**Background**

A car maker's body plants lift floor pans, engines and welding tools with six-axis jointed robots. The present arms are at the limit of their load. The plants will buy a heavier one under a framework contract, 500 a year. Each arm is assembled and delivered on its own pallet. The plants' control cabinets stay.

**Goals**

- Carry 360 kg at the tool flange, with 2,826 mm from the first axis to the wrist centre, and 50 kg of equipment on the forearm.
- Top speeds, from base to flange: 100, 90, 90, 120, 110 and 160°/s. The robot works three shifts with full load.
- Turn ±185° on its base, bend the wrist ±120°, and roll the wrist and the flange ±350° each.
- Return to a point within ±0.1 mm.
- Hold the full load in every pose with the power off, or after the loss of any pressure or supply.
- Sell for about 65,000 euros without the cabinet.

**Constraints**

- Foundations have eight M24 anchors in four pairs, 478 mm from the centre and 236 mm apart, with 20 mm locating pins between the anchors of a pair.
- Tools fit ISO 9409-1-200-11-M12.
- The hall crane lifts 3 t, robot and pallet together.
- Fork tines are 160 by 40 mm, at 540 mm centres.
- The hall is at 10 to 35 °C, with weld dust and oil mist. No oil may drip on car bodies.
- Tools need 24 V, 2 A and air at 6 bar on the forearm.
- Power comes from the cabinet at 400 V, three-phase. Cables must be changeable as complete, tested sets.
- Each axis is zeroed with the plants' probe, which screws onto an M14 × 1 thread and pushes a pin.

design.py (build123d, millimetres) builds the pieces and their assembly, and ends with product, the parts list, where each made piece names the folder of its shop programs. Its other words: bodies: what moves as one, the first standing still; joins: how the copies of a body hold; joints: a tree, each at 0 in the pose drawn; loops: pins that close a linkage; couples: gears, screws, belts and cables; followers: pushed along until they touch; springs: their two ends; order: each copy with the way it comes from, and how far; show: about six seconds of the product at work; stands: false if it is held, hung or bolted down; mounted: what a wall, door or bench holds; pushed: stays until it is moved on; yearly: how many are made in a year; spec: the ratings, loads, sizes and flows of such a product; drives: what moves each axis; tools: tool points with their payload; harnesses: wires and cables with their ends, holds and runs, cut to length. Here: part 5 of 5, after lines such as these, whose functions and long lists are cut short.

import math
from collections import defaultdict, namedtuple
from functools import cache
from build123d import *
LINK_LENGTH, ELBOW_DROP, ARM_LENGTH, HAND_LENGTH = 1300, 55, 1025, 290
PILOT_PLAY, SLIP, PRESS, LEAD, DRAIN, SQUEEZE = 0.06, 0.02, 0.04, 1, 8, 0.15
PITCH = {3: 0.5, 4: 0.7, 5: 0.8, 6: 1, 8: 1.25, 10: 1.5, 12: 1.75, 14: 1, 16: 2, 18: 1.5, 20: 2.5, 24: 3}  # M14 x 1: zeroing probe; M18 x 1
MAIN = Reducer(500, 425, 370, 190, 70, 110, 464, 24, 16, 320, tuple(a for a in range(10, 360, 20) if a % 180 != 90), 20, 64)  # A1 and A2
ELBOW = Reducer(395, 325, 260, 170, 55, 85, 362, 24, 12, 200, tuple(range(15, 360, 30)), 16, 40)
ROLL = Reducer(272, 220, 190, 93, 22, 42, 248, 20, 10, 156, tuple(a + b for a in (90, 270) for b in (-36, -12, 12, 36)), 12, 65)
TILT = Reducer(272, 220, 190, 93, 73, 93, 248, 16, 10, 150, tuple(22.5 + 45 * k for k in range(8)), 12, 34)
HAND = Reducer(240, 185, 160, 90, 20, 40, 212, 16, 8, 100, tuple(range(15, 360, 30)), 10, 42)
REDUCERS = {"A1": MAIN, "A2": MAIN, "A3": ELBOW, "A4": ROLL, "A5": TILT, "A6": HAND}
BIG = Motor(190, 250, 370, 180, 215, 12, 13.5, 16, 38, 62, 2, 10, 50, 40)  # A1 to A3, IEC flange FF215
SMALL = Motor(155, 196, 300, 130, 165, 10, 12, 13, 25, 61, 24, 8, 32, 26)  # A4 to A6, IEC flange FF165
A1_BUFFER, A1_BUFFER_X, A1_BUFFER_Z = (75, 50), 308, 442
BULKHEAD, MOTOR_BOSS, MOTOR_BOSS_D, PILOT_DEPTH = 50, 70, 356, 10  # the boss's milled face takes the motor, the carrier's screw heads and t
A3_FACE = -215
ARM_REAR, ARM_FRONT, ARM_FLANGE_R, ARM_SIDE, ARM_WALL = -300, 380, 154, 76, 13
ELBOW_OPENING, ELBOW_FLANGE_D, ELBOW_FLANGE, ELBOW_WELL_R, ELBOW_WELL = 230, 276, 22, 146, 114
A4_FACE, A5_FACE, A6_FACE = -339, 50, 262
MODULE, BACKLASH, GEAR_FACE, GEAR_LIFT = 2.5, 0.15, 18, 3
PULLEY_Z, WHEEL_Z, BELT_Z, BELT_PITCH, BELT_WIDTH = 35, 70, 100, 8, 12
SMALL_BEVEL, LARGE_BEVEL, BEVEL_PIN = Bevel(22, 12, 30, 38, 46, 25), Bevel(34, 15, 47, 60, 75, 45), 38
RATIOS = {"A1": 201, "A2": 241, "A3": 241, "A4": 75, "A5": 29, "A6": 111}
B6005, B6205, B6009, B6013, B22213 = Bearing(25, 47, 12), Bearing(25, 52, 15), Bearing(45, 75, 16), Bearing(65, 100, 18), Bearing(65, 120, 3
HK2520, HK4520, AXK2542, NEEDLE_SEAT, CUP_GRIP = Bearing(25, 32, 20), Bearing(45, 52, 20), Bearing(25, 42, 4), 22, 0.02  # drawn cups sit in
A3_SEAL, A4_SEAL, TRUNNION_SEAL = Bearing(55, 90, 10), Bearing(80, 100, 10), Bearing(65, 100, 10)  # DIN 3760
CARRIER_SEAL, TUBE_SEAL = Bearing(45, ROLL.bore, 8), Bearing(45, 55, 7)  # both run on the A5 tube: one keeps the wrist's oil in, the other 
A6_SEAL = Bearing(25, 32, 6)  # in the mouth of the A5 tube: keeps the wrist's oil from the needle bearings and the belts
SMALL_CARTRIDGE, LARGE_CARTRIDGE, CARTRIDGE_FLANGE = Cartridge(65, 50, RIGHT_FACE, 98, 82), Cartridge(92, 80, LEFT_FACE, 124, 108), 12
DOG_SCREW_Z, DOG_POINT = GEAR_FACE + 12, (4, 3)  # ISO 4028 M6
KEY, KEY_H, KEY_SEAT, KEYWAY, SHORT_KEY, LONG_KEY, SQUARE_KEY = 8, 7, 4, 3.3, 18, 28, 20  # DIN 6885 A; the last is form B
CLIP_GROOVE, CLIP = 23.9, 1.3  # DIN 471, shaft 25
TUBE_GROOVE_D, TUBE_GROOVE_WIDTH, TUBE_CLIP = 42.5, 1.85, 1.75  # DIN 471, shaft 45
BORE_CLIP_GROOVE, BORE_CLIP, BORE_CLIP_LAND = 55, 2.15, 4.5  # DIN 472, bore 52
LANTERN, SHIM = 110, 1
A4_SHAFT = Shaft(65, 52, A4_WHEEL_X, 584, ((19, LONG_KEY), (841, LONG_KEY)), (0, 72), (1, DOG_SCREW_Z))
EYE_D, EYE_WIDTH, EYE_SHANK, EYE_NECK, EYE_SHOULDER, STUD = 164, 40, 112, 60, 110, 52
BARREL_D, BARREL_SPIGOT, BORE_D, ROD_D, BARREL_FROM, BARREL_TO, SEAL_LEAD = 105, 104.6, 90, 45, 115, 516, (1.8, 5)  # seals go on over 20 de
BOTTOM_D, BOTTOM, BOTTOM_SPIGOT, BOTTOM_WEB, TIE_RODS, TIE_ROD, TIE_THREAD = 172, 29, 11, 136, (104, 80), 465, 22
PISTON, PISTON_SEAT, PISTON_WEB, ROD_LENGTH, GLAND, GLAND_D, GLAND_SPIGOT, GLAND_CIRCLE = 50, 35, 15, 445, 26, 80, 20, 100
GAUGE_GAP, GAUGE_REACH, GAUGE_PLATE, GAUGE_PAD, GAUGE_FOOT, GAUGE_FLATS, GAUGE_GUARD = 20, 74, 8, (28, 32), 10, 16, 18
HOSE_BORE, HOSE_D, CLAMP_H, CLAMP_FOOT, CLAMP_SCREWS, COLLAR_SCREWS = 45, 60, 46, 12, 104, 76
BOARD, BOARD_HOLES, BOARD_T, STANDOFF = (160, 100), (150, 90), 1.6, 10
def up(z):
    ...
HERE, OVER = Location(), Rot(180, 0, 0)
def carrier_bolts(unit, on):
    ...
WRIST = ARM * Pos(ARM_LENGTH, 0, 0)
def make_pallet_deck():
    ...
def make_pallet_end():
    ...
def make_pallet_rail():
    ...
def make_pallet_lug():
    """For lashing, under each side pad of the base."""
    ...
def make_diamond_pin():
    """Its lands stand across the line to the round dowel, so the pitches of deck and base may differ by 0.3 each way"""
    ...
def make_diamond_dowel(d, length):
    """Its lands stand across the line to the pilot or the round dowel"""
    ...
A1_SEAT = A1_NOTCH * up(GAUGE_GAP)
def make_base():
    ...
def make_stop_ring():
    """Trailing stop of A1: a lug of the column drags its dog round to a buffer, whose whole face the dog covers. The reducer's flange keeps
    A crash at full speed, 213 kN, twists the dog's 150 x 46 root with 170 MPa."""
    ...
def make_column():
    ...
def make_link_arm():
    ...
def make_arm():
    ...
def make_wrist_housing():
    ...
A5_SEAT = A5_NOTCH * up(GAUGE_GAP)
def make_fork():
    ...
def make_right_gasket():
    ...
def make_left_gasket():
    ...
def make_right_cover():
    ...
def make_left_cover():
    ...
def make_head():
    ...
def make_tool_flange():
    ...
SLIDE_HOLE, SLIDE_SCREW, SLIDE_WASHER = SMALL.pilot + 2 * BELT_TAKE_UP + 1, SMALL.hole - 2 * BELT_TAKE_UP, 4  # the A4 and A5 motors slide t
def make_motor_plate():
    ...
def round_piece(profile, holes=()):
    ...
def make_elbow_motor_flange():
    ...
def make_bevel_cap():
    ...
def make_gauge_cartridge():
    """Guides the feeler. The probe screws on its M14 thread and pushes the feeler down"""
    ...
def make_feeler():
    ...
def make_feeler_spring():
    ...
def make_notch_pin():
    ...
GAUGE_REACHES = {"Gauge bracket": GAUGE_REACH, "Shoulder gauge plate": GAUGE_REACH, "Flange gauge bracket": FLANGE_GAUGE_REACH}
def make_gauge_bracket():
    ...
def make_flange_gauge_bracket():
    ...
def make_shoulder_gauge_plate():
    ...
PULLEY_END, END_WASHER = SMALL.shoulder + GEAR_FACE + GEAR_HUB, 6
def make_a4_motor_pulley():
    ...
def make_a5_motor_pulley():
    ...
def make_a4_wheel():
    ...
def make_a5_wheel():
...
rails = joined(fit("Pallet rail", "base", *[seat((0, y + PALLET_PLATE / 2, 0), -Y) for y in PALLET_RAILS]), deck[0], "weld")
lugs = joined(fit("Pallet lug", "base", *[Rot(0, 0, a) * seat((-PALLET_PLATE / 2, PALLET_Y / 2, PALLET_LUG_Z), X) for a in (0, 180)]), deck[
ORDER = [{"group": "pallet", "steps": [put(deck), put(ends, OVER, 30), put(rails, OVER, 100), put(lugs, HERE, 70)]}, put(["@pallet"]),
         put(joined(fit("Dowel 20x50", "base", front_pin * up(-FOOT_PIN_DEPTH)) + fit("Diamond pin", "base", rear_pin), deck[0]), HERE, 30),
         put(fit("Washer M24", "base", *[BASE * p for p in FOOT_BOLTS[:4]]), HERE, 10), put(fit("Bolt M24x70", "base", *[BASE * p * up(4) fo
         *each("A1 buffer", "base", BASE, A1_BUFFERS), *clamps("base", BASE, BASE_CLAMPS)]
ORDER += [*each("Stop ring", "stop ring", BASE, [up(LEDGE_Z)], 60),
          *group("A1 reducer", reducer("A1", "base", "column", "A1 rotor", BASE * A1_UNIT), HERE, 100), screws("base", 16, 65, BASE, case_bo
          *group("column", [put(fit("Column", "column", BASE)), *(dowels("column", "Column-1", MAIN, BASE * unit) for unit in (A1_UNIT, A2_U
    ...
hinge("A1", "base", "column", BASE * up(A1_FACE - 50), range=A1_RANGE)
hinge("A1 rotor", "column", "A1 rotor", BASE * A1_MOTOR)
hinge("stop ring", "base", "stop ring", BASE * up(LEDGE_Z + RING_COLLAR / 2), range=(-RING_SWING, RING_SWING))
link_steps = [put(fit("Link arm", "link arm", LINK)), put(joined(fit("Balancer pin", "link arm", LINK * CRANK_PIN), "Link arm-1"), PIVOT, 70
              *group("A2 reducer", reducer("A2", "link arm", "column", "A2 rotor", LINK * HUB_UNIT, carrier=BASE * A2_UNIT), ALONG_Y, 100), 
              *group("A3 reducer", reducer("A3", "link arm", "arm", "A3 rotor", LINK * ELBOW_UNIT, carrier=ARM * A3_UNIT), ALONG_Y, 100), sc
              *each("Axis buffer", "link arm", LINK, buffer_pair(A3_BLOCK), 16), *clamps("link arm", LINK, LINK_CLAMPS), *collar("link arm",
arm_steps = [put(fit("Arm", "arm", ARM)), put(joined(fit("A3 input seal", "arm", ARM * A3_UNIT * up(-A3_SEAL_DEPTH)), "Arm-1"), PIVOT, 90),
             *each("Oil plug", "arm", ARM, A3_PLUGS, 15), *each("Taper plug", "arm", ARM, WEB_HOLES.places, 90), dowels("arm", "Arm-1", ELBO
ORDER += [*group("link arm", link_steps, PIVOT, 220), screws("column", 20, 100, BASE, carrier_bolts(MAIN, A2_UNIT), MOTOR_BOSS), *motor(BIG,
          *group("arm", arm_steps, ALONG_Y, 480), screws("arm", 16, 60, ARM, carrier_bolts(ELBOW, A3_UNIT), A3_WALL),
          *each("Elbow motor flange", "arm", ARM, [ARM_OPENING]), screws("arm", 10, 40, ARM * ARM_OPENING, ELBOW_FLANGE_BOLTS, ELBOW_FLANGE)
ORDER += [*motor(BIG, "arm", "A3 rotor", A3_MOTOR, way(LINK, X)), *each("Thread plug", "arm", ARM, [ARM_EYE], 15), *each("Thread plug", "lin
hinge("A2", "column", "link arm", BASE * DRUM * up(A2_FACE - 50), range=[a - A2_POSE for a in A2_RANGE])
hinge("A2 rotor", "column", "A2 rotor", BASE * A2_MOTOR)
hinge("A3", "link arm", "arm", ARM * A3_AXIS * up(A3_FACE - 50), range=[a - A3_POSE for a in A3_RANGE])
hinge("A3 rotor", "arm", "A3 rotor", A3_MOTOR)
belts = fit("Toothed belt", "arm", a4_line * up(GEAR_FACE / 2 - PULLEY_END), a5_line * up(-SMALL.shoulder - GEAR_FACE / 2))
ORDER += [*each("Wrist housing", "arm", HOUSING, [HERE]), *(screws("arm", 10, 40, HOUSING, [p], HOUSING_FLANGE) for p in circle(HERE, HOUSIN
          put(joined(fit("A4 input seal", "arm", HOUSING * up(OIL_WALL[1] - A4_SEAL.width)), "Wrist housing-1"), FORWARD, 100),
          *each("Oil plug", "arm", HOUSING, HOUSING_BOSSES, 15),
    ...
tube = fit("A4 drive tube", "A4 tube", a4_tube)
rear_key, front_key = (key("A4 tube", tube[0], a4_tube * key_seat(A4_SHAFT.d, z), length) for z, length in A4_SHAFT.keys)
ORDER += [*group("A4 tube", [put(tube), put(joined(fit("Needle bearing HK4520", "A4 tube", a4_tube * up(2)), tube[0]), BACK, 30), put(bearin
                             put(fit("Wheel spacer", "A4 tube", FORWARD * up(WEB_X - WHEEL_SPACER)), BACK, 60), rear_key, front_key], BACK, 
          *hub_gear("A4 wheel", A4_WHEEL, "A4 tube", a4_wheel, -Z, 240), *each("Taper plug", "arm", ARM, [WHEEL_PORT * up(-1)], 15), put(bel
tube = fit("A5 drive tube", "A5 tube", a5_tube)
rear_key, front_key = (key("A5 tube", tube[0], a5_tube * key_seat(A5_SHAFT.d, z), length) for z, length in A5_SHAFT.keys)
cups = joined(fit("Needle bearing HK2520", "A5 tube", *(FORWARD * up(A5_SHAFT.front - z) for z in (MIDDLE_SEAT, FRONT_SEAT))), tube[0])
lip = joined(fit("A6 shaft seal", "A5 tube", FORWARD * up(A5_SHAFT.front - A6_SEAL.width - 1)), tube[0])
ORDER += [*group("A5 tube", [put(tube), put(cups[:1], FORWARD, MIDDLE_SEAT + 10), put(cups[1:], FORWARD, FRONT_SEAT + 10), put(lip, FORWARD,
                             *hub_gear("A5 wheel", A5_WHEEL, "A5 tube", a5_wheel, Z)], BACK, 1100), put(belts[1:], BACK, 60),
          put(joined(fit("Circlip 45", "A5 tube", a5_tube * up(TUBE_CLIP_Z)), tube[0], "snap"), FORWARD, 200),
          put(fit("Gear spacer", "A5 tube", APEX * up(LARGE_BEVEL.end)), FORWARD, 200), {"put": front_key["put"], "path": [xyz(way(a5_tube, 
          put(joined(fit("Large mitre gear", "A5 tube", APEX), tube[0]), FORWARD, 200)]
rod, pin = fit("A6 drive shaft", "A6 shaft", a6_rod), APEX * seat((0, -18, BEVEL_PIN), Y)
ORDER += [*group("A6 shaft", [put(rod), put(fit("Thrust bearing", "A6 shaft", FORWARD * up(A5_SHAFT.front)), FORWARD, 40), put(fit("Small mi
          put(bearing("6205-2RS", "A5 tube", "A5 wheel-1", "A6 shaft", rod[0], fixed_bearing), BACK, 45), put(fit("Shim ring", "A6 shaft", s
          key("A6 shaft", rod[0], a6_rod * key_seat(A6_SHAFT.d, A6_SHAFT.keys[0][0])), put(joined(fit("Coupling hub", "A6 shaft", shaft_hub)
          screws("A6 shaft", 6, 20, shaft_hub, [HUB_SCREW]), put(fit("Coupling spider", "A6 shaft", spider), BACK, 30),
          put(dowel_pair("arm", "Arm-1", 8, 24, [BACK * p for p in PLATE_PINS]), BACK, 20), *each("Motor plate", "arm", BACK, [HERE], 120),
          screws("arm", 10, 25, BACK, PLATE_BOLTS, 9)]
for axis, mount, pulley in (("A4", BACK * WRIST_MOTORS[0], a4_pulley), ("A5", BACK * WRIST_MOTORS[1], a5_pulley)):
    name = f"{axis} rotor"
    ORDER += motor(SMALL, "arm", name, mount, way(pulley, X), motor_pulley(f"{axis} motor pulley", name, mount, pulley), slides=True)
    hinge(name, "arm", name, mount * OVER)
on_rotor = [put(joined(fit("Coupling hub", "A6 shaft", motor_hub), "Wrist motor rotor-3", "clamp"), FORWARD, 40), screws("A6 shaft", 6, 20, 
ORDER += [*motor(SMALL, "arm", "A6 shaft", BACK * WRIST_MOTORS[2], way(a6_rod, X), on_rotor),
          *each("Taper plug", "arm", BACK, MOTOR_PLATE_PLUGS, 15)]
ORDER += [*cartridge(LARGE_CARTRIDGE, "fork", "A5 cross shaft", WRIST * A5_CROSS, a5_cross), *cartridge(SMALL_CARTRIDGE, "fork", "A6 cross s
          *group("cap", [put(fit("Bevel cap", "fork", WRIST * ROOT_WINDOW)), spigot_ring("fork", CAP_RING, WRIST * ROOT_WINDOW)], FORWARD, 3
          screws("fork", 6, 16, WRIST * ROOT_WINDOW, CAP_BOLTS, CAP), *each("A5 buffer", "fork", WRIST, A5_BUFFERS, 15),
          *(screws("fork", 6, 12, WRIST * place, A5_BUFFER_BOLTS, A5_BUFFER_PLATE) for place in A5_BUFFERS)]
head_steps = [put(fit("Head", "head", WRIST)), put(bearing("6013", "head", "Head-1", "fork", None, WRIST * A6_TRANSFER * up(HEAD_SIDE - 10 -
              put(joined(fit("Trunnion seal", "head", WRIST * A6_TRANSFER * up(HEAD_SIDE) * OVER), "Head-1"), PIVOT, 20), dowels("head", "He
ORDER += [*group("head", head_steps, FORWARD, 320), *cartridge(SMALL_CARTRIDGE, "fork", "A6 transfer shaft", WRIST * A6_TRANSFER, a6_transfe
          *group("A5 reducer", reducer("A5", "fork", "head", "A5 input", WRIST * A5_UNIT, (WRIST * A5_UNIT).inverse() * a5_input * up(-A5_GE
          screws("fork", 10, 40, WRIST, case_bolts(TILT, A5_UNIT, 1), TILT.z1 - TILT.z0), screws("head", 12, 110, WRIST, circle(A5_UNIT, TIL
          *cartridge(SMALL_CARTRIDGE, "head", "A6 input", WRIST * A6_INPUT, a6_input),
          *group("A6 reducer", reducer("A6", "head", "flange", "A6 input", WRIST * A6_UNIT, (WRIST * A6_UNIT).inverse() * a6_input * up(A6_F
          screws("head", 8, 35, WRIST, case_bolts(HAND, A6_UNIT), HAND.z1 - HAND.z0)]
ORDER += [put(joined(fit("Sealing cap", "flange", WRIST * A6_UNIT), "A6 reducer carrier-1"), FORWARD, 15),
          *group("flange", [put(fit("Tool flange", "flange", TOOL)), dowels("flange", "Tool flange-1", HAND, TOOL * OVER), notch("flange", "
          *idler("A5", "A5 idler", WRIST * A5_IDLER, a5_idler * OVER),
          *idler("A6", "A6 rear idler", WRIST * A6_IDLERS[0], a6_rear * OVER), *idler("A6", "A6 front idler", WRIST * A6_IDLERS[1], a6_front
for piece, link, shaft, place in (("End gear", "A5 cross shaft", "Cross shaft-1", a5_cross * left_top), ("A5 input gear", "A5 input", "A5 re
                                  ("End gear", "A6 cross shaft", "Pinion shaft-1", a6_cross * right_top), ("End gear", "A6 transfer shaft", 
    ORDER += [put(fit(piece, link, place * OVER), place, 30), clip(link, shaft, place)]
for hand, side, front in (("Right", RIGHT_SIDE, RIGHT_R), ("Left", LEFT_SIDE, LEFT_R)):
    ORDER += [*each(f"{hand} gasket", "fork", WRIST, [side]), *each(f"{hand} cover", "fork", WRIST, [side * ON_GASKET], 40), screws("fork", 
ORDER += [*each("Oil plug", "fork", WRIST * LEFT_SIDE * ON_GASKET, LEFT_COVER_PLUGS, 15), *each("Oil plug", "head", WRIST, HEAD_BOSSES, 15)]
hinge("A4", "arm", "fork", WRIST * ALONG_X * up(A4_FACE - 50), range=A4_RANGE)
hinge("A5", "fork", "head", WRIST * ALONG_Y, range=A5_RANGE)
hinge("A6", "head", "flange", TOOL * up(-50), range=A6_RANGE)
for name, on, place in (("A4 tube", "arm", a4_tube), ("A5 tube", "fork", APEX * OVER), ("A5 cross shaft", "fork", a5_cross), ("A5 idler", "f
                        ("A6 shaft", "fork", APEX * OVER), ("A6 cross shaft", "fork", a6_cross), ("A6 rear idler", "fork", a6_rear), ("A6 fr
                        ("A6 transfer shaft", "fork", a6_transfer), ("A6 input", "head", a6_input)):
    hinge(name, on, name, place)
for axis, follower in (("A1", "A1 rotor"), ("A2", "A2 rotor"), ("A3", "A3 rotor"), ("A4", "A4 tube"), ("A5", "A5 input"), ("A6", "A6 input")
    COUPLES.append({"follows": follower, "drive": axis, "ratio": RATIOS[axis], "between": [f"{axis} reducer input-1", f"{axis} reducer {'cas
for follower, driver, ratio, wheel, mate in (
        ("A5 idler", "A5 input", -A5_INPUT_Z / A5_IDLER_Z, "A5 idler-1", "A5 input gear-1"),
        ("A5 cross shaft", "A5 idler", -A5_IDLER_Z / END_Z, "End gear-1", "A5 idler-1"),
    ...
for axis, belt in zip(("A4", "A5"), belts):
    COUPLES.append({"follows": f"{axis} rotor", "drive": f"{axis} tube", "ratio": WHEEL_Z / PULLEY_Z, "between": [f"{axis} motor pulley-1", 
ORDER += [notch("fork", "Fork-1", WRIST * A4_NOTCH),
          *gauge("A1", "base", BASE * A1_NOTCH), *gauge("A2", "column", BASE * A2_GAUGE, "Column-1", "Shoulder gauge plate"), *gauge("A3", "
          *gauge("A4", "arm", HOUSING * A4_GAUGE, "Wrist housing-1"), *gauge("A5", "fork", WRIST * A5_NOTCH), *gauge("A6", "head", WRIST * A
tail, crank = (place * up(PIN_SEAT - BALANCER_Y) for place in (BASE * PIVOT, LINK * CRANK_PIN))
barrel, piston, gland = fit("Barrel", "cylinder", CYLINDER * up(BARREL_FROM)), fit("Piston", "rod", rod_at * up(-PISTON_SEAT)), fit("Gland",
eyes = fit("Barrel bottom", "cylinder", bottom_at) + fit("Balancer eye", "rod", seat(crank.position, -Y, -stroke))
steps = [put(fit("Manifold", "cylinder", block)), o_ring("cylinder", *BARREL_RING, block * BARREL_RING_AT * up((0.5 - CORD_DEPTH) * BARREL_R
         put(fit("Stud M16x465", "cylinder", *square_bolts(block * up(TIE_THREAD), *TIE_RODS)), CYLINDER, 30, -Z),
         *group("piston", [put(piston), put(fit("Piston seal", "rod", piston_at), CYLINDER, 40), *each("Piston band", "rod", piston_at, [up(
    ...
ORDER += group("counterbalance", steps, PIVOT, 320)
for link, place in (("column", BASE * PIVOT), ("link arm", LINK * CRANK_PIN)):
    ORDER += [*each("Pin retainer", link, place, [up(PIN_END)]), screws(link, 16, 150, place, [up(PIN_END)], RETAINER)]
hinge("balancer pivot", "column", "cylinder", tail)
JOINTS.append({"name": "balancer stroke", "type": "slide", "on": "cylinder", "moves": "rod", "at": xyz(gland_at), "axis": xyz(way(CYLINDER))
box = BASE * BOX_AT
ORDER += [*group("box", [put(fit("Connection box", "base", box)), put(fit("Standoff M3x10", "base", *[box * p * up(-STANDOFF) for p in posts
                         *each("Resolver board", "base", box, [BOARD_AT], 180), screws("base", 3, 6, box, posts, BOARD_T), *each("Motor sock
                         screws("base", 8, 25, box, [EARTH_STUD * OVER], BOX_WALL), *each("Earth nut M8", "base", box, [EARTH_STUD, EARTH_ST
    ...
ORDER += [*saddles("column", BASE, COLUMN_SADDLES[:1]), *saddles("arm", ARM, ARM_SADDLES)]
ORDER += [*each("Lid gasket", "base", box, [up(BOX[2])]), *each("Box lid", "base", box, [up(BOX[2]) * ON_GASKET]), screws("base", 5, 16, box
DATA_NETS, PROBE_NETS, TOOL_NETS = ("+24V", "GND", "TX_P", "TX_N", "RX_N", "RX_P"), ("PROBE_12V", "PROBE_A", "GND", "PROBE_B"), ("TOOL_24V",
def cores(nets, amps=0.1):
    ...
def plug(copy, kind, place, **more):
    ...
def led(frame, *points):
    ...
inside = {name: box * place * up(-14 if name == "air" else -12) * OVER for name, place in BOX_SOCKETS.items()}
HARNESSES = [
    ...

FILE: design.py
    *({"name": f"{name.capitalize()} lead", "after": "Hose collar-3", "ends": {"socket": plug(copy, "solder", inside[name]), "board": {"board": "Resolver board-1", "ref": ref}},
       "runs": [{"via": ["socket", length, *led(box, *points), "board"], "cover": "twisted"}],
       "wires": [[signal, f"socket.{a}", f"board.{b}", f"AWG24 {colour}", load] for signal, a, b, colour, load in cores(nets, 0.5)]}
      for name, copy, ref, nets, length, points in (("data", "Data socket-1", "J1", DATA_NETS, 465, ((-60, 110, 148), (-10, -100, 148))), ("probe", "Probe socket-1", "J8", PROBE_NETS, 420, ((-80, 60, 140), (0, -70, 140))))),
]
# ---------------------------------------------------------------- parts list
ORANGE, BLACK = "#ff6a08 paint", "black paint"
MADE = [
    ("Pallet deck", "mild steel S235", ORANGE),
    ("Pallet end", "mild steel S235", ORANGE),
    ("Pallet rail", "mild steel S235", ORANGE),
    ("Pallet lug", "mild steel S235", ORANGE),
    ("Diamond pin", "alloy steel 42CrMo4", "blackened steel"),
    ("Diamond dowel 4x16", "alloy steel 42CrMo4", "blackened steel"),
    ("Diamond dowel 8x24", "alloy steel 42CrMo4", "blackened steel"),
    ("Diamond dowel 12x24", "alloy steel 42CrMo4", "blackened steel"),
    ("Diamond dowel 16x40", "alloy steel 42CrMo4", "blackened steel"),
    ("Base", "ductile iron", ORANGE),
    ("Stop ring", "ductile iron", ORANGE),
    ("Column", "ductile iron", ORANGE),
    ("Link arm", "ductile iron", ORANGE),
    ("Arm", "ductile iron", ORANGE),
    ("Elbow motor flange", "aluminium 6061-T6", ORANGE),
    ("Motor plate", "aluminium A356", ORANGE),
    ("Wrist housing", "ductile iron", ORANGE),
    ("Fork", "aluminium A356", ORANGE),
    ("Right cover", "aluminium A356", ORANGE),
    ("Left cover", "aluminium A356", ORANGE),
    ("Bevel cap", "aluminium 6061-T6", ORANGE),
    ("Head", "ductile iron", ORANGE),
    ("Tool flange", "alloy steel 42CrMo4", "blackened steel"),
    ("Gauge cartridge", "stainless steel 303", "stainless steel"),
    ("Feeler", "stainless steel 303", "stainless steel"),
    ("Feeler spring", "stainless steel 304", "stainless steel"),
    ("Notch pin", "stainless steel 303", "stainless steel"),
    ("Gauge bracket", "mild steel S235", ORANGE),
    ("Flange gauge bracket", "mild steel S235", ORANGE),
    ("Shoulder gauge plate", "mild steel S235", "zinc steel"),
    ("A4 motor pulley", "steel C45", "blackened steel"),
    ("A5 motor pulley", "steel C45", "blackened steel"),
    ("A4 wheel", "steel C45", "blackened steel"),
    ("A5 wheel", "steel C45", "blackened steel"),
    ("End gear", "case-hardening steel 16MnCr5", "ground steel"),
    ("A5 input gear", "case-hardening steel 16MnCr5", "ground steel"),
    ("A5 idler", "case-hardening steel 16MnCr5", "ground steel"),
    ("A6 idler", "case-hardening steel 16MnCr5", "ground steel"),
    ("A4 drive tube", "steel C45", "ground steel"),
    ("A5 drive tube", "steel C45", "ground steel"),
    ("A6 drive shaft", "steel C45", "ground steel"),
    ("Pinion shaft", "alloy steel 42CrMo4", "ground steel"),
    ("Cross shaft", "alloy steel 42CrMo4", "ground steel"),
    ("Small cartridge", "steel C45", "steel"),
    ("Large cartridge", "steel C45", "steel"),
    ("Idler pin", "alloy steel 42CrMo4", "ground steel"),
    ("Balancer pin", "alloy steel 42CrMo4", "blackened steel"),
    ("Pin retainer", "steel C45", "blackened steel"),
    ("Balancer eye", "structural steel S355", BLACK),
    ("Barrel bottom", "ductile iron", BLACK),
    ("Barrel", "structural steel S355", BLACK),
    ("Manifold", "structural steel S355", BLACK),
    ("Piston", "alloy steel 42CrMo4", "steel"),
    ("Piston rod", "hardened shaft steel", "chrome"),
    ("Gland", "ductile iron", BLACK),
    ("Connection box", "aluminium A356", ORANGE),
    ("Box lid", "mild steel S235", ORANGE),
    ("Hose bracket", "mild steel S235", BLACK),
    ("Hose plate", "mild steel S235", BLACK),
    ("Tool bracket", "mild steel S235", BLACK),
    ("Gear spacer", "steel C45", "steel"),
    ("Wheel spacer", "steel C45", "steel"),
    ("Right gasket", "rubber NBR", "black rubber"),
    ("Left gasket", "rubber NBR", "black rubber"),
    ("Lid gasket", "rubber NBR", "black rubber"),
    ("Resolver board", "FR4", "green paint"),
]
PIECES = {name: {"folder": name.lower().replace(" ", "_"), "material": material, "finish": finish} for name, material, finish in MADE}


def thread(d, pitch, z0, z1, male=True, on=HERE):
    return {"male": male, "d": d, "pitch": pitch, "from": xyz(on * up(z0)), "to": xyz(on * up(z1))}


def buy(piece, name, material="steel", finish="steel", **more):
    PIECES[piece] = {"bought": name, "material": material, "finish": finish, **more}


PIECES["Gauge cartridge"]["threads"] = [thread(10, 1.5, -2.5, -GAUGE_FOOT)]
for piece, place, depth in (("Base", A1_SEAT, GAUGE_FOOT + 2), ("Fork", A5_SEAT, GAUGE_FOOT), *((name, Pos(reach, 0, GAUGE_PLATE), GAUGE_PLATE) for name, reach in GAUGE_REACHES.items())):
    PIECES[piece]["threads"] = [thread(10, 1.5, 0, -depth, False, place)]
for axis, rating, kilos in (("A1", 12000, (56, 122, 5)), ("A2", 12000, (56, 122, 5)), ("A3", 9000, (46, 64, 5)), ("A4", 2500, (8, 17, 2)), ("A5", 2500, (8, 19, 1)), ("A6", 1600, (6, 13, 1))):
    unit = REDUCERS[axis]
    name = f"cycloidal reducer {unit.flange} for {axis}, ratio {RATIOS[axis]}, {rating} N m{', 28900 N m when braked' if axis == 'A2' else ''}, with angular-contact main bearings"
    buy(f"{axis} reducer case", name, finish=BLACK if axis == "A6" else ORANGE, grams=1000 * kilos[0])
    buy(f"{axis} reducer carrier", name, finish="blackened steel", grams=1000 * kilos[1],
        threads=[thread(unit.carrier_screw, PITCH[unit.carrier_screw], 0, -2 * unit.carrier_screw, False, p) for p in carrier_bolts(unit, HERE) if unit is not TILT])
    buy(f"{axis} reducer input", name, finish="ground steel", grams=1000 * kilos[2])
for kind, name, kilos in (("Main", "AC servo motor 190, 400 V, 8.2 kW at 3000 rpm, 4000 rpm at most, 48 N m at standstill, 110 N m peak, special shaft 38 x 62, with shaft seal, 24 V brake of 120 N m and resolver", (28, 10)),
                          ("Wrist", "AC servo motor 155, 400 V, 4.5 kW at 3000 rpm, 22 N m at standstill, 55 N m peak, special shaft 25 x 37 with shoulder and M10 centre, with shaft seal, 24 V brake of 28 N m and resolver", (15, 5))):
    buy(f"{kind} motor stator", name, "aluminium", BLACK, grams=1000 * kilos[0])
    buy(f"{kind} motor rotor", name, grams=1000 * kilos[1])
PIECES["Wrist motor rotor"]["threads"] = [thread(10, 1.5, 0, -SHAFT_END_HOLE.depth, False, SHAFT_END)]
for number, name in (("6005", "deep groove ball bearing 6005 C3, 25 x 47 x 12"), ("6205", "deep groove ball bearing 6205 C3, 25 x 52 x 15"), ("6009", "deep groove ball bearing 6009 C4, 45 x 75 x 16"),
                     ("6205-2RS", "deep groove ball bearing 6205-2RS C3, 25 x 52 x 15"), ("6013", "deep groove ball bearing 6013-2RS C4, 65 x 100 x 18"), ("22213", "shielded, greased spherical roller bearing 22213, 65 x 120 x 31, static rating 216 kN")):
    for part in ("outer", "inner"):
        buy(f"Bearing {number} {part} ring", name, "bearing steel", "ground steel")
for name, size in (("HK2520", HK2520), ("HK4520", HK4520)):
    buy(f"Needle bearing {name}", f"drawn cup needle bearing {name}, {size.bore} x {size.outside} x {size.width}, sealed", "bearing steel", "ground steel")
for piece, unit in (("Main", MAIN), ("Elbow", ELBOW), ("Wrist", ROLL), ("Flange", HAND)):
    radius, front, back = seal_seat(unit)
    buy(f"{piece} output seal", f"rotary shaft seal {unit.carrier} x {2 * radius:g} x {back - front}, FKM", "rubber FKM", "black rubber")
for piece, size in (("Small mitre gear", SMALL_BEVEL), ("Large mitre gear", LARGE_BEVEL)):
    buy(piece, f"hardened mitre gear, module {MODULE}, {size.teeth} teeth, finished bore {size.bore}", "case-hardening steel 16MnCr5", "ground steel")
for piece, size in (("Trunnion seal", TRUNNION_SEAL), ("A3 input seal", A3_SEAL), ("A4 input seal", A4_SEAL), ("Carrier seal", CARRIER_SEAL), ("Tube seal", TUBE_SEAL), ("A6 shaft seal", A6_SEAL)):  # lips and rims are drawn as fitted, without their preload
    buy(piece, f"rotary shaft seal {size.bore} x {size.outside} x {size.width}, FKM", "rubber FKM", "black rubber")
buy("Toothed belt", f"toothed belt HTD {BELT_Z * BELT_PITCH}-8M-{BELT_WIDTH}, polyurethane with carbon cord", "rubber", "black rubber", flexible=True)
buy("Coupling hub", "clamping hub of a backlash-free jaw coupling, size 24 compact, bore 25 with keyway", "aluminium", "aluminium", threads=[thread(6, 1, -7, -24, False, HUB_SCREW)])
buy("Coupling spider", "spider of a backlash-free jaw coupling, size 24, polyurethane 92 Shore A, 35 N m, 70 N m peak, 0.14 of offset", "rubber", "yellow plastic")
buy("Shim ring", f"shim ring DIN 988, 25 x 35 x {SHIM}")
buy("Thick washer", f"thick washer DIN 7349, 8.4 x 21 x {SLIDE_WASHER}", finish="zinc steel")
buy("Sealing cap", "end cap VK 42 x 7, rubber rim, bright steel face", "rubber NBR", "zinc steel")
buy("Thrust bearing", "needle thrust bearing AXK2542 with two AS washers, 25 x 42 x 4", "bearing steel", "ground steel")
buy("Taper plug", "taper screw plug DIN906 M18x1.5, steel, hexagon socket 8", finish="zinc steel", threads=[thread(18, 1.5, 0, -10)])
for piece, name in (("Piston seal", "piston seal 90 x 78 x 8"), ("Rod wiper", "rod wiper 45 x 53 x 5"), ("Rod seal", "rod seal 45 x 53 x 6.3"), ("Gland seal", "static gland seal 80 x 75 x 4")):
    buy(piece, name, "rubber NBR", "black rubber")
buy("Accumulator", "hydraulic diaphragm accumulator 2.8 l, 330 bar, nitrogen, M18x1.5 with seal", finish=BLACK, grams=8500, threads=[thread(18, 1.5, 0, -14)])
buy("Pressure gauge", "pressure gauge 63, 0 to 400 bar, M18x1.5 with seal", finish="stainless steel", grams=220, threads=[thread(18, 1.5, 0, -12)])
buy("Fill valve", "hydraulic fill valve with rupture disc 330 bar, M18x1.5 with seal", finish="zinc steel", threads=[thread(18, 1.5, 0, -12)])
buy("Bleed screw", "hydraulic bleed screw, 400 bar, M18x1.5 with seal", finish="zinc steel", threads=[thread(18, 1.5, 0, -12)])
buy("Pressure switch", "pressure switch, two contacts, shut from 90 to 240 bar, 24 V, M12 plug, M18x1.5 with seal", finish="zinc steel", grams=160, threads=[thread(18, 1.5, 0, -12)])
buy("Breather", "breather filter, 10 micron, water-repellent, M10", "brass", "brass", threads=[thread(10, 1.5, 0, -8)])
for piece, size in (("Piston band", BORE_D), ("Rod band", ROD_D)):
    buy(piece, f"slit guide band {size} x 9.7 x 1.5, bronze-filled PTFE", "PTFE", "brown plastic", flexible=True)
buy("Oil plug", "magnetic taper screw plug DIN906 M18x1.5, coated with sealant, hexagon socket 8", finish="zinc steel", threads=[thread(18, 1.5, 0, -10)])  # seals in its thread, and needs no seat
# The stops lie behind the controller's limits. They bear a drive's torque and a slow overrun; after a crash at speed they are replaced.
for piece, size, m, stud in (("A1 buffer", "75 x 50", 12, 20), ("Axis buffer", "50 x 30", 10, 13)):
    buy(piece, f"stop buffer {size}, solid polyurethane rubber 92 Shore A, stud M{m}", "rubber", "black rubber", threads=[thread(m, PITCH[m], 0, -stud)])
buy("A5 buffer", "plate buffer 54 x 76 x 7, solid polyurethane rubber 92 Shore A on a steel plate", "rubber", "#b4560f rubber")
buy("Hose clamp", f"hinged conduit clamp, size {HOSE_BORE}", "PA6", "black plastic")
buy("Hose collar", f"split flanged conduit clamp, size {HOSE_BORE}", "PA6", "black plastic")
buy("Cable insert", "slit rubber clamp insert 60 x 38", "rubber EPDM", "black rubber")
buy("Tie saddle", "heavy cable tie mount for M6", "PA6", "black plastic")
for piece, contacts in (("Motor socket", 12), ("Arm motor socket", 24)):
    buy(piece, f"modular heavy-duty bulkhead socket 24 B, {contacts} contacts, all of 40 A for 1 to 10 mm2, 690 V, coded, earthed housing", "aluminium", "grey paint", grams=380)
buy("Data socket", "M23 panel socket, 6 pins, M20x1.5", "brass", "nickel", threads=[thread(20, 1.5, 0, -12)])
for piece, kind in (("Probe socket", "B-coded, female"), ("Tool inlet", "A-coded, male"), ("Tool outlet", "A-coded, female")):  # IEC 61076-2-101; what is live is female, and no tool cable fits the probe's socket
    buy(piece, f"M12 panel socket, {kind}, 4 pins, M16x1.5, with cap", "brass", "nickel", threads=[thread(16, 1.5, 0, -12)])
buy("Air bulkhead", "push-in bulkhead fitting for 10 mm hose, M20x1.5", "brass", "nickel", threads=[thread(20, 1.5, 0, -14)])
for m in (16, 20):
    buy(f"Lock nut M{m}", f"lock nut M{m}x1.5", "brass", "nickel", threads=[thread(m, 1.5, 0, 3, False)])
buy("Standoff M3x10", "hexagon standoff M3 x 10, tapped through", "brass", "nickel", threads=[thread(3, 0.5, 0, STANDOFF, False)])
buy("Earth pillar", "hexagon earthing pillar 19 x 40, studs M12 and M8", "brass", "nickel", threads=[thread(12, 1.75, 0, -11)])
buy("Thread plug", "plastic screw plug M20, hexagon socket 10", "PA6", "black plastic", threads=[thread(20, 2.5, 0, -10)])
for form, length in (("A", SHORT_KEY), ("A", LONG_KEY), ("B", SQUARE_KEY)):
    buy(f"Key 8x7x{length}", f"parallel key DIN6885 {form} 8 x 7 x {length}", "steel C45")
buy("Circlip 25", "shaft circlip DIN 471 25 x 1.2", "spring steel", "blackened steel", flexible=True)
buy("Circlip 45", "shaft circlip DIN 471 45 x 1.75", "spring steel", "blackened steel", flexible=True)
buy("Circlip 52", "bore circlip DIN 472 52 x 2", "spring steel", "blackened steel", flexible=True)
buy("Dog screw", "dog point set screw ISO 4028, M6 x 12, hexagon socket 3", finish="blackened steel", threads=[thread(6, 1, 0, DOG_POINT[1] - 12)])
buy("Shaft end washer", f"thick washer, 10.5 x 30 x {END_WASHER}, hardened to 45 HRC", finish="zinc steel")
for piece in AT:
    kind, size = piece.rsplit(" ", 1) if " " in piece else ("", "")
    standard = {"Screw": "ISO4762", "Dowel": "ISO2338", "Stud": "ROD", "Washer": "ISO7089", "Bolt": "ISO4017", "Nut": "ISO10511", "Earth nut": "ISO4032", "Tie nut": "ISO4032", "E-clip": "DIN6799", "O-ring": "ORING"}.get(kind)
    if standard:
        PIECES[piece] = {"bought": f"{standard} {size}", "finish": {"Screw": "blackened steel", "O-ring": "black rubber", "Dowel": "ground steel"}.get(kind, "zinc steel"), **({"material": "rubber NBR"} if kind == "O-ring" else {})}


def copies(piece, shape):
    return [place * shape for place in AT[piece]]


def drive(axis, kind, copy, rated, peak, speed, **more):
    return {"joint": axis, "by": [f"{kind} motor stator-{copy}", f"{kind} motor rotor-{copy}"], "rated": rated, "peak": peak, "speed": speed, "brake": True, **more}


if __name__ == "__main__":
    assembly = Compound(children=[
        *copies("Pallet deck", make_pallet_deck()),  # Pallet deck
        *copies("Pallet end", make_pallet_end()),  # Pallet end
        *copies("Pallet rail", make_pallet_rail()),  # Pallet rail
        *copies("Pallet lug", make_pallet_lug()),  # Pallet lug
        *copies("Diamond pin", make_diamond_pin()),  # Diamond pin
        *copies("Diamond dowel 4x16", make_diamond_dowel(4, 16)),  # Diamond dowel 4x16
        *copies("Diamond dowel 8x24", make_diamond_dowel(8, 24)),  # Diamond dowel 8x24
        *copies("Diamond dowel 12x24", make_diamond_dowel(12, 24)),  # Diamond dowel 12x24
        *copies("Diamond dowel 16x40", make_diamond_dowel(16, 40)),  # Diamond dowel 16x40
        *copies("Base", make_base()),  # Base
        *copies("Stop ring", make_stop_ring()),  # Stop ring
        *copies("Column", make_column()),  # Column
        *copies("Link arm", make_link_arm()),  # Link arm
        *copies("Arm", make_arm()),  # Arm
        *copies("Elbow motor flange", make_elbow_motor_flange()),  # Elbow motor flange
        *copies("Motor plate", make_motor_plate()),  # Motor plate
        *copies("Wrist housing", make_wrist_housing()),  # Wrist housing
        *copies("Fork", make_fork()),  # Fork
        *copies("Right cover", make_right_cover()),  # Right cover
        *copies("Left cover", make_left_cover()),  # Left cover
        *copies("Bevel cap", make_bevel_cap()),  # Bevel cap
        *copies("Head", make_head()),  # Head
        *copies("Tool flange", make_tool_flange()),  # Tool flange
        *copies("Gauge cartridge", make_gauge_cartridge()),  # Gauge cartridge
        *copies("Feeler", make_feeler()),  # Feeler
        *copies("Feeler spring", make_feeler_spring()),  # Feeler spring
        *copies("Notch pin", make_notch_pin()),  # Notch pin
        *copies("Gauge bracket", make_gauge_bracket()),  # Gauge bracket
        *copies("Flange gauge bracket", make_flange_gauge_bracket()),  # Flange gauge bracket
        *copies("Shoulder gauge plate", make_shoulder_gauge_plate()),  # Shoulder gauge plate
        *copies("A4 motor pulley", make_a4_motor_pulley()),  # A4 motor pulley
        *copies("A5 motor pulley", make_a5_motor_pulley()),  # A5 motor pulley
        *copies("A4 wheel", make_a4_wheel()),  # A4 wheel
        *copies("A5 wheel", make_a5_wheel()),  # A5 wheel
        *copies("End gear", make_end_gear()),  # End gear
        *copies("A5 input gear", make_a5_input_gear()),  # A5 input gear
        *copies("A5 idler", make_a5_idler()),  # A5 idler
        *copies("A6 idler", make_a6_idler()),  # A6 idler
        *copies("A4 drive tube", make_a4_drive_tube()),  # A4 drive tube
        *copies("A5 drive tube", make_a5_drive_tube()),  # A5 drive tube
        *copies("A6 drive shaft", make_a6_drive_shaft()),  # A6 drive shaft
        *copies("Pinion shaft", make_pinion_shaft()),  # Pinion shaft
        *copies("Cross shaft", make_cross_shaft()),  # Cross shaft
        *copies("Small cartridge", make_small_cartridge()),  # Small cartridge
        *copies("Large cartridge", make_large_cartridge()),  # Large cartridge
        *copies("Idler pin", make_idler_pin()),  # Idler pin
        *copies("Balancer pin", make_balancer_pin()),  # Balancer pin
        *copies("Pin retainer", make_pin_retainer()),  # Pin retainer
        *copies("Balancer eye", make_balancer_eye()),  # Balancer eye
        *copies("Barrel bottom", make_barrel_bottom()),  # Barrel bottom
        *copies("Barrel", make_barrel()),  # Barrel
        *copies("Manifold", make_manifold()),  # Manifold
        *copies("Piston", make_piston()),  # Piston
        *copies("Piston rod", make_piston_rod()),  # Piston rod
        *copies("Gland", make_gland()),  # Gland
        *copies("Connection box", make_connection_box()),  # Connection box
        *copies("Box lid", make_box_lid()),  # Box lid
        *copies("Hose bracket", make_hose_bracket()),  # Hose bracket
        *copies("Hose plate", make_hose_plate()),  # Hose plate
        *copies("Tool bracket", make_tool_bracket()),  # Tool bracket
        *copies("Gear spacer", make_gear_spacer()),  # Gear spacer
        *copies("Wheel spacer", make_wheel_spacer()),  # Wheel spacer
        *copies("Right gasket", make_right_gasket()),  # Right gasket
        *copies("Left gasket", make_left_gasket()),  # Left gasket
        *copies("Lid gasket", make_lid_gasket()),  # Lid gasket
        *copies("Resolver board", make_resolver_board()),  # Resolver board
        *copies("A1 reducer case", reducer_case(MAIN)),  # A1 reducer case
        *copies("A1 reducer carrier", reducer_carrier(MAIN)),  # A1 reducer carrier
        *copies("A1 reducer input", reducer_input(MAIN, BIG.shaft, 10 - MOTOR_BOSS, 54, BIG.key)),  # A1 reducer input
        *copies("A2 reducer case", reducer_case(MAIN)),  # A2 reducer case
        *copies("A2 reducer carrier", reducer_carrier(MAIN)),  # A2 reducer carrier
        *copies("A2 reducer input", reducer_input(MAIN, BIG.shaft, 10 - MOTOR_BOSS, 54, BIG.key)),  # A2 reducer input
        *copies("A3 reducer case", reducer_case(ELBOW)),  # A3 reducer case
        *copies("A3 reducer carrier", reducer_carrier(ELBOW)),  # A3 reducer carrier
        *copies("A3 reducer input", reducer_input(ELBOW, BIG.shaft, A3_FACE - ARM_SIDE - ELBOW_FLANGE + 10, 54, BIG.key)),  # A3 reducer input
        *copies("A4 reducer case", reducer_case(ROLL)),  # A4 reducer case
        *copies("A4 reducer carrier", reducer_carrier(ROLL)),  # A4 reducer carrier

        *copies("A4 reducer input", reducer_input(ROLL, A4_SHAFT.d, ARM_LENGTH + A4_FACE - A4_SHAFT.front + 38, 39)),  # A4 reducer input
        *copies("A5 reducer case", reducer_case(TILT)),  # A5 reducer case
        *copies("A5 reducer carrier", reducer_carrier(TILT)),  # A5 reducer carrier
        *copies("A5 reducer input", tilt_reducer_input()),  # A5 reducer input
        *copies("A6 reducer case", reducer_case(HAND)),  # A6 reducer case
        *copies("A6 reducer carrier", reducer_carrier(HAND)),  # A6 reducer carrier
        *copies("A6 reducer input", reducer_input(HAND, 25, A6_FACE - SMALL_CARTRIDGE.face - 1, 26)),  # A6 reducer input
        *copies("Main output seal", output_seal(MAIN)),  # Main output seal
        *copies("Elbow output seal", output_seal(ELBOW)),  # Elbow output seal
        *copies("Wrist output seal", output_seal(ROLL)),  # Wrist output seal
        *copies("Flange output seal", output_seal(HAND)),  # Flange output seal
        *copies("Main motor stator", motor_housing(BIG)),  # Main motor stator
        *copies("Main motor rotor", motor_rotor(BIG)),  # Main motor rotor
        *copies("Wrist motor stator", motor_housing(SMALL)),  # Wrist motor stator
        *copies("Wrist motor rotor", motor_rotor(SMALL)),  # Wrist motor rotor
        *copies("Bearing 6005 outer ring", outer_ring(B6005)),  # Bearing 6005 outer ring
        *copies("Bearing 6005 inner ring", inner_ring(B6005)),  # Bearing 6005 inner ring
        *copies("Bearing 6205 outer ring", outer_ring(B6205)),  # Bearing 6205 outer ring
        *copies("Bearing 6205 inner ring", inner_ring(B6205)),  # Bearing 6205 inner ring
        *copies("Bearing 6205-2RS outer ring", outer_ring(B6205)),  # Bearing 6205-2RS outer ring
        *copies("Bearing 6205-2RS inner ring", inner_ring(B6205)),  # Bearing 6205-2RS inner ring
        *copies("Bearing 6009 outer ring", outer_ring(B6009)),  # Bearing 6009 outer ring
        *copies("Bearing 6009 inner ring", inner_ring(B6009)),  # Bearing 6009 inner ring
        *copies("Bearing 6013 outer ring", outer_ring(B6013)),  # Bearing 6013 outer ring
        *copies("Bearing 6013 inner ring", inner_ring(B6013)),  # Bearing 6013 inner ring
        *copies("Bearing 22213 outer ring", outer_ring(B22213)),  # Bearing 22213 outer ring
        *copies("Bearing 22213 inner ring", inner_ring(B22213)),  # Bearing 22213 inner ring
        *copies("Needle bearing HK2520", ring(HK2520.bore + SLIP, HK2520.outside, 0, HK2520.width)),  # Needle bearing HK2520
        *copies("Needle bearing HK4520", ring(HK4520.bore + SLIP, HK4520.outside, 0, HK4520.width)),  # Needle bearing HK4520
        *copies("Small mitre gear", mitre_gear(SMALL_BEVEL)),  # Small mitre gear
        *copies("Large mitre gear", mitre_gear(LARGE_BEVEL)),  # Large mitre gear
        *copies("Trunnion seal", shaft_seal(TRUNNION_SEAL._replace(bore=TRUNNION_SEAL.bore - SLIP))),  # Trunnion seal
        *copies("A3 input seal", shaft_seal(A3_SEAL)),  # A3 input seal
        *copies("A4 input seal", shaft_seal(A4_SEAL)),  # A4 input seal
        *copies("Carrier seal", shaft_seal(CARRIER_SEAL._replace(outside=CARRIER_SEAL.outside + 0.2))),  # Carrier seal
        *copies("Tube seal", shaft_seal(TUBE_SEAL)),  # Tube seal
        *copies("A6 shaft seal", shaft_seal(A6_SEAL)),  # A6 shaft seal
        *copies("Toothed belt", toothed_belt()),  # Toothed belt
        *copies("Coupling hub", coupling_hub()),  # Coupling hub
        *copies("Coupling spider", coupling_spider()),  # Coupling spider
        *copies("Shim ring", ring(25.1, 35, 0, SHIM)),  # Shim ring
        *copies("Sealing cap", round_piece([(0, 0), (HAND.bore / 2 + 0.15, 0), (HAND.bore / 2 + 0.15, 7), (18, 7), (18, 2), (0, 2)])),  # Sealing cap
        *copies("Thrust bearing", ring(AXK2542.bore + PILOT_PLAY, AXK2542.outside, PRESS, AXK2542.width)),  # Thrust bearing
        *copies("Nut M4", fitting(4, 0, 7, 3.2, 6.3, 5, 4)),  # Nut M4
        *copies("Nut M6", fitting(6, 0, 10, 5.2, 9, 7, 6)),  # Nut M6
        *copies("Earth nut M8", fitting(8, 0, 13, 6.8, hole=8)),  # Earth nut M8
        *copies("Earth pillar", fitting(12, 11, 19, 40, 8, 56)),  # Earth pillar
        *copies("Tie nut M16", fitting(16, 0, 24, 14.8, hole=16)),  # Tie nut M16
        *copies("O-ring 420x3", torus(420, 3)),  # O-ring 420x3
        *copies("O-ring 320x3", torus(320, 3)),  # O-ring 320x3
        *copies("O-ring 215x3", torus(215, 3)),  # O-ring 215x3
        *copies("O-ring 180x3", torus(180, 3)),  # O-ring 180x3
        *copies("O-ring 172x3", torus(172, 3)),  # O-ring 172x3
        *copies("O-ring 140x3", torus(140, 3)),  # O-ring 140x3
        *copies("O-ring 110x3", torus(110, 3)),  # O-ring 110x3
        *copies("O-ring 94x2.5", torus(94, 2.5)),  # O-ring 94x2.5
        *copies("O-ring 95x2", torus(95, 2)),  # O-ring 95x2
        *copies("O-ring 62x2", torus(62, 2)),  # O-ring 62x2
        *copies("O-ring 45x2", torus(45, 2)),  # O-ring 45x2
        *copies("O-ring 16x2", torus(16, 2)),  # O-ring 16x2
        *copies("O-ring 178x1.5", torus(178, 1.5)),  # O-ring 178x1.5
        *copies("Piston seal", groove_seal(PISTON_GROOVE, BORE_D)),  # Piston seal
        *copies("Rod seal", groove_seal(ROD_SEAL, ROD_D)),  # Rod seal
        *copies("Gland seal", groove_seal(GLAND_SEAL, GLAND_D)),  # Gland seal
        *copies("Rod band", guide_band(ROD_BAND, ROD_D)),  # Rod band
        *copies("Piston band", guide_band(PISTON_BANDS[0], BORE_D)),  # Piston band
        *copies("Rod wiper", groove_seal(ROD_WIPER, ROD_D)),  # Rod wiper
        *copies("Accumulator", accumulator()),  # Accumulator
        *copies("Pressure gauge", pressure_gauge()),  # Pressure gauge
        *copies("Fill valve", fitting(18, 12, 24, 10, 16, 30)),  # Fill valve
        *copies("Bleed screw", fitting(18, 12, 24, 8, 8, 18)),  # Bleed screw
        *copies("Breather", fitting(10, 8, 13, 6, 12, 16, 5)),  # Breather
        *copies("Pressure switch", fitting(18, 12, 27, 36, 12, SWITCH_H)),  # Pressure switch
        *copies("A1 buffer", buffer(*A1_BUFFER, 12, 20)),  # A1 buffer
        *copies("Axis buffer", buffer(50, 30, 10, 13)),  # Axis buffer
        *copies("A5 buffer", plate_buffer()),  # A5 buffer
        *copies("Oil plug", set_screw(18, 8)),  # Oil plug
        *copies("Hose clamp", hose_clamp()),  # Hose clamp
        *copies("Hose collar", hose_collar()),  # Hose collar
        *copies("Cable insert", ring(38, HOSE_D, 0, 36)),  # Cable insert
        *copies("Tie saddle", tie_saddle()),  # Tie saddle
        *copies("Motor socket", power_socket()),  # Motor socket
        *copies("Arm motor socket", power_socket()),  # Arm motor socket
        *copies("Data socket", fitting(20, 12, 27, 5, 23, 24)),  # Data socket
        *copies("Probe socket", fitting(16, 12, 19, 4, 15, 16)),  # Probe socket
        *copies("Tool inlet", fitting(16, 12, 19, 4, 12, 16)),  # Tool inlet
        *copies("Tool outlet", fitting(16, 12, 19, 4, 15, 16)),  # Tool outlet
        *copies("Air bulkhead", fitting(20, 14, 24, 6, 19, 22, 8)),  # Air bulkhead
        *copies("Lock nut M16", fitting(16, 0, 19, 3, hole=16)),  # Lock nut M16
        *copies("Lock nut M20", fitting(20, 0, 24, 3, hole=20)),  # Lock nut M20
        *copies("Standoff M3x10", fitting(3, 0, 5.5, STANDOFF, hole=3)),  # Standoff M3x10
        *copies("Key 8x7x18", parallel_key(SHORT_KEY)),  # Key 8x7x18
        *copies("Key 8x7x20", parallel_key(SQUARE_KEY)),  # Key 8x7x20
        *copies("Key 8x7x28", parallel_key(LONG_KEY)),  # Key 8x7x28
        *copies("Circlip 25", circlip(CLIP_GROOVE, 31, 1.2, 3)),  # Circlip 25
        *copies("Circlip 45", circlip(TUBE_GROOVE_D, 52, TUBE_CLIP, 4)),  # Circlip 45
        *copies("Circlip 52", circlip(46, BORE_CLIP_GROOVE, 2, 10)),  # Circlip 52
        *copies("E-clip 3.2", circlip(3.2, 7, 0.6, 2.7)),  # E-clip 3.2
        *copies("Dowel 4x16", dowel(4, 16)),  # Dowel 4x16
        *copies("Dowel 6x36", dowel(6, 36)),  # Dowel 6x36
        *copies("Dowel 8x24", dowel(8, 24)),  # Dowel 8x24
        *copies("Dowel 20x50", dowel(20, 50)),  # Dowel 20x50
        *copies("Dog screw", dog_screw()),  # Dog screw
        *copies("Taper plug", set_screw(18, 8)),  # Taper plug
        *copies("Thread plug", set_screw(20, 10)),  # Thread plug
        *copies("Stud M24x52", ring(0, 24, -STUD, 0)),  # Stud M24x52
        *copies("Stud M16x465", ring(0, 16, -TIE_ROD, 0)),  # Stud M16x465
        *copies("Washer M12", ring(13, 24, 0, 2.5)),  # Washer M12
        *copies("Washer M16", ring(17, 30, 0, 3)),  # Washer M16
        *copies("Washer M24", ring(25, 44, 0, 4)),  # Washer M24
        *copies("Shaft end washer", ring(10.5, 30, 0, END_WASHER)),  # Shaft end washer
        *copies("Thick washer", ring(8.4, 21, 0, SLIDE_WASHER)),  # Thick washer
        *copies("Bolt M24x70", fitting(24, 70, 36, 15)),  # Bolt M24x70
        *copies("Screw M3x6", cap_screw(3, 6)),  # Screw M3x6
        *copies("Screw M3x10", cap_screw(3, 10)),  # Screw M3x10
        *copies("Screw M4x20", cap_screw(4, 20)),  # Screw M4x20
        *copies("Screw M5x16", cap_screw(5, 16)),  # Screw M5x16
        *copies("Screw M6x12", cap_screw(6, 12)),  # Screw M6x12
        *copies("Screw M6x16", cap_screw(6, 16)),  # Screw M6x16
        *copies("Screw M6x20", cap_screw(6, 20)),  # Screw M6x20
        *copies("Screw M6x25", cap_screw(6, 25)),  # Screw M6x25
        *copies("Screw M8x12", cap_screw(8, 12)),  # Screw M8x12
        *copies("Screw M8x20", cap_screw(8, 20)),  # Screw M8x20
        *copies("Screw M8x25", cap_screw(8, 25)),  # Screw M8x25
        *copies("Screw M8x35", cap_screw(8, 35)),  # Screw M8x35
        *copies("Screw M10x25", cap_screw(10, 25)),  # Screw M10x25
        *copies("Screw M10x30", cap_screw(10, 30)),  # Screw M10x30
        *copies("Screw M10x35", cap_screw(10, 35)),  # Screw M10x35
        *copies("Screw M10x40", cap_screw(10, 40)),  # Screw M10x40
        *copies("Screw M12x35", cap_screw(12, 35)),  # Screw M12x35
        *copies("Screw M12x50", cap_screw(12, 50)),  # Screw M12x50
        *copies("Screw M12x110", cap_screw(12, 110)),  # Screw M12x110
        *copies("Screw M12x160", cap_screw(12, 160)),  # Screw M12x160
        *copies("Screw M16x60", cap_screw(16, 60)),  # Screw M16x60
        *copies("Screw M16x65", cap_screw(16, 65)),  # Screw M16x65
        *copies("Screw M16x150", cap_screw(16, 150)),  # Screw M16x150
        *copies("Screw M20x50", cap_screw(20, 50)),  # Screw M20x50
        *copies("Screw M20x100", cap_screw(20, 100)),  # Screw M20x100
    ])

product = {
    "name": "Six-axis heavy-payload robot, 360 kg, on its assembly pallet",
    "yearly": 500,
    "pieces": PIECES,
    "bodies": BODIES,
    "joins": JOINS,  # keys (P9) and round dowels (m6) are drawn at their nominal sizes
    "joints": JOINTS,
    # The wrist is a differential. Against the arm, the A5 tube turns by its A5 share plus A4, and the A6 shaft by its A6 share plus A5 plus A4; the controller adds these at the motors.
    "couples": COUPLES,  # each wrist train is listed with its own axis only
    "springs": SPRINGS,
    "loops": [{"between": ["rod", "link arm"], "at": xyz(crank), "axis": [0, 1, 0]}],
    "followers": [{"joint": "stop ring", "between": ["Stop ring-1", "Column-1"], "pushed": True}],
    # Rated: RATED_AMPS x 1.45 N m/A x ratio x 0.85; in the wrist x 1.59 N m/A x ratio x 0.8. None is over its reducer's rating.
    # It holds in slow work; near top speed 58% of it is continuous, and the controller lifts a full load more slowly or draws on the peak.
    # At full stretch A2 carries 22.3 kN m, and the counterbalance takes 14.6 of it; at most 8.3 is left for the drive in any pose. Only the motor's share is listed
    # A3 carries at most 7.3 kN m, with the extra load on the arm. The brakes of A2 and A3 hold 28.9 kN m.
    "drives": [drive("A1", "Main", 1, 7650, 15000, 100), drive("A2", "Main", 2, 9200, 22500, 90), drive("A3", "Main", 3, 8600, 18000, 90),
               drive("A4", "Wrist", 1, 2500, 5500, 120), drive("A5", "Wrist", 2, 2500, 5500, 110, **{"with": "A4"}), drive("A6", "Wrist", 3, 1600, 3000, 160, **{"with": "A4"})],  # and with A5
    "tools": [{"on": "Tool flange-1", "at": xyz(WRIST * Pos(HAND_LENGTH, 0, 0)), "payload_kg": 360}],
    "harnesses": HARNESSES,
    "order": ORDER,
    "show": [{"move": {"A1": -35, "A2": 69, "A3": -43, "A5": 70}, "seconds": 1.5},
             {"move": {"A2": 39, "A3": -48, "A5": 105, "A6": 90}, "seconds": 1},
             {"move": {"A1": 95, "A4": 180, "A5": -40, "A6": -120}, "seconds": 2},
             {"move": {"A2": 83, "A3": -63, "A5": -76}, "seconds": 1},
             {"move": {"A1": 0, "A2": 0, "A3": 0, "A4": 0, "A5": 0, "A6": 0}, "seconds": 2}],
    "stands": False,
    "mounted": [*ends, *rails],
    "spec": {"grams": 2385000 + 185000},  # the robot's nominal mass, and the pallet's as estimated
}
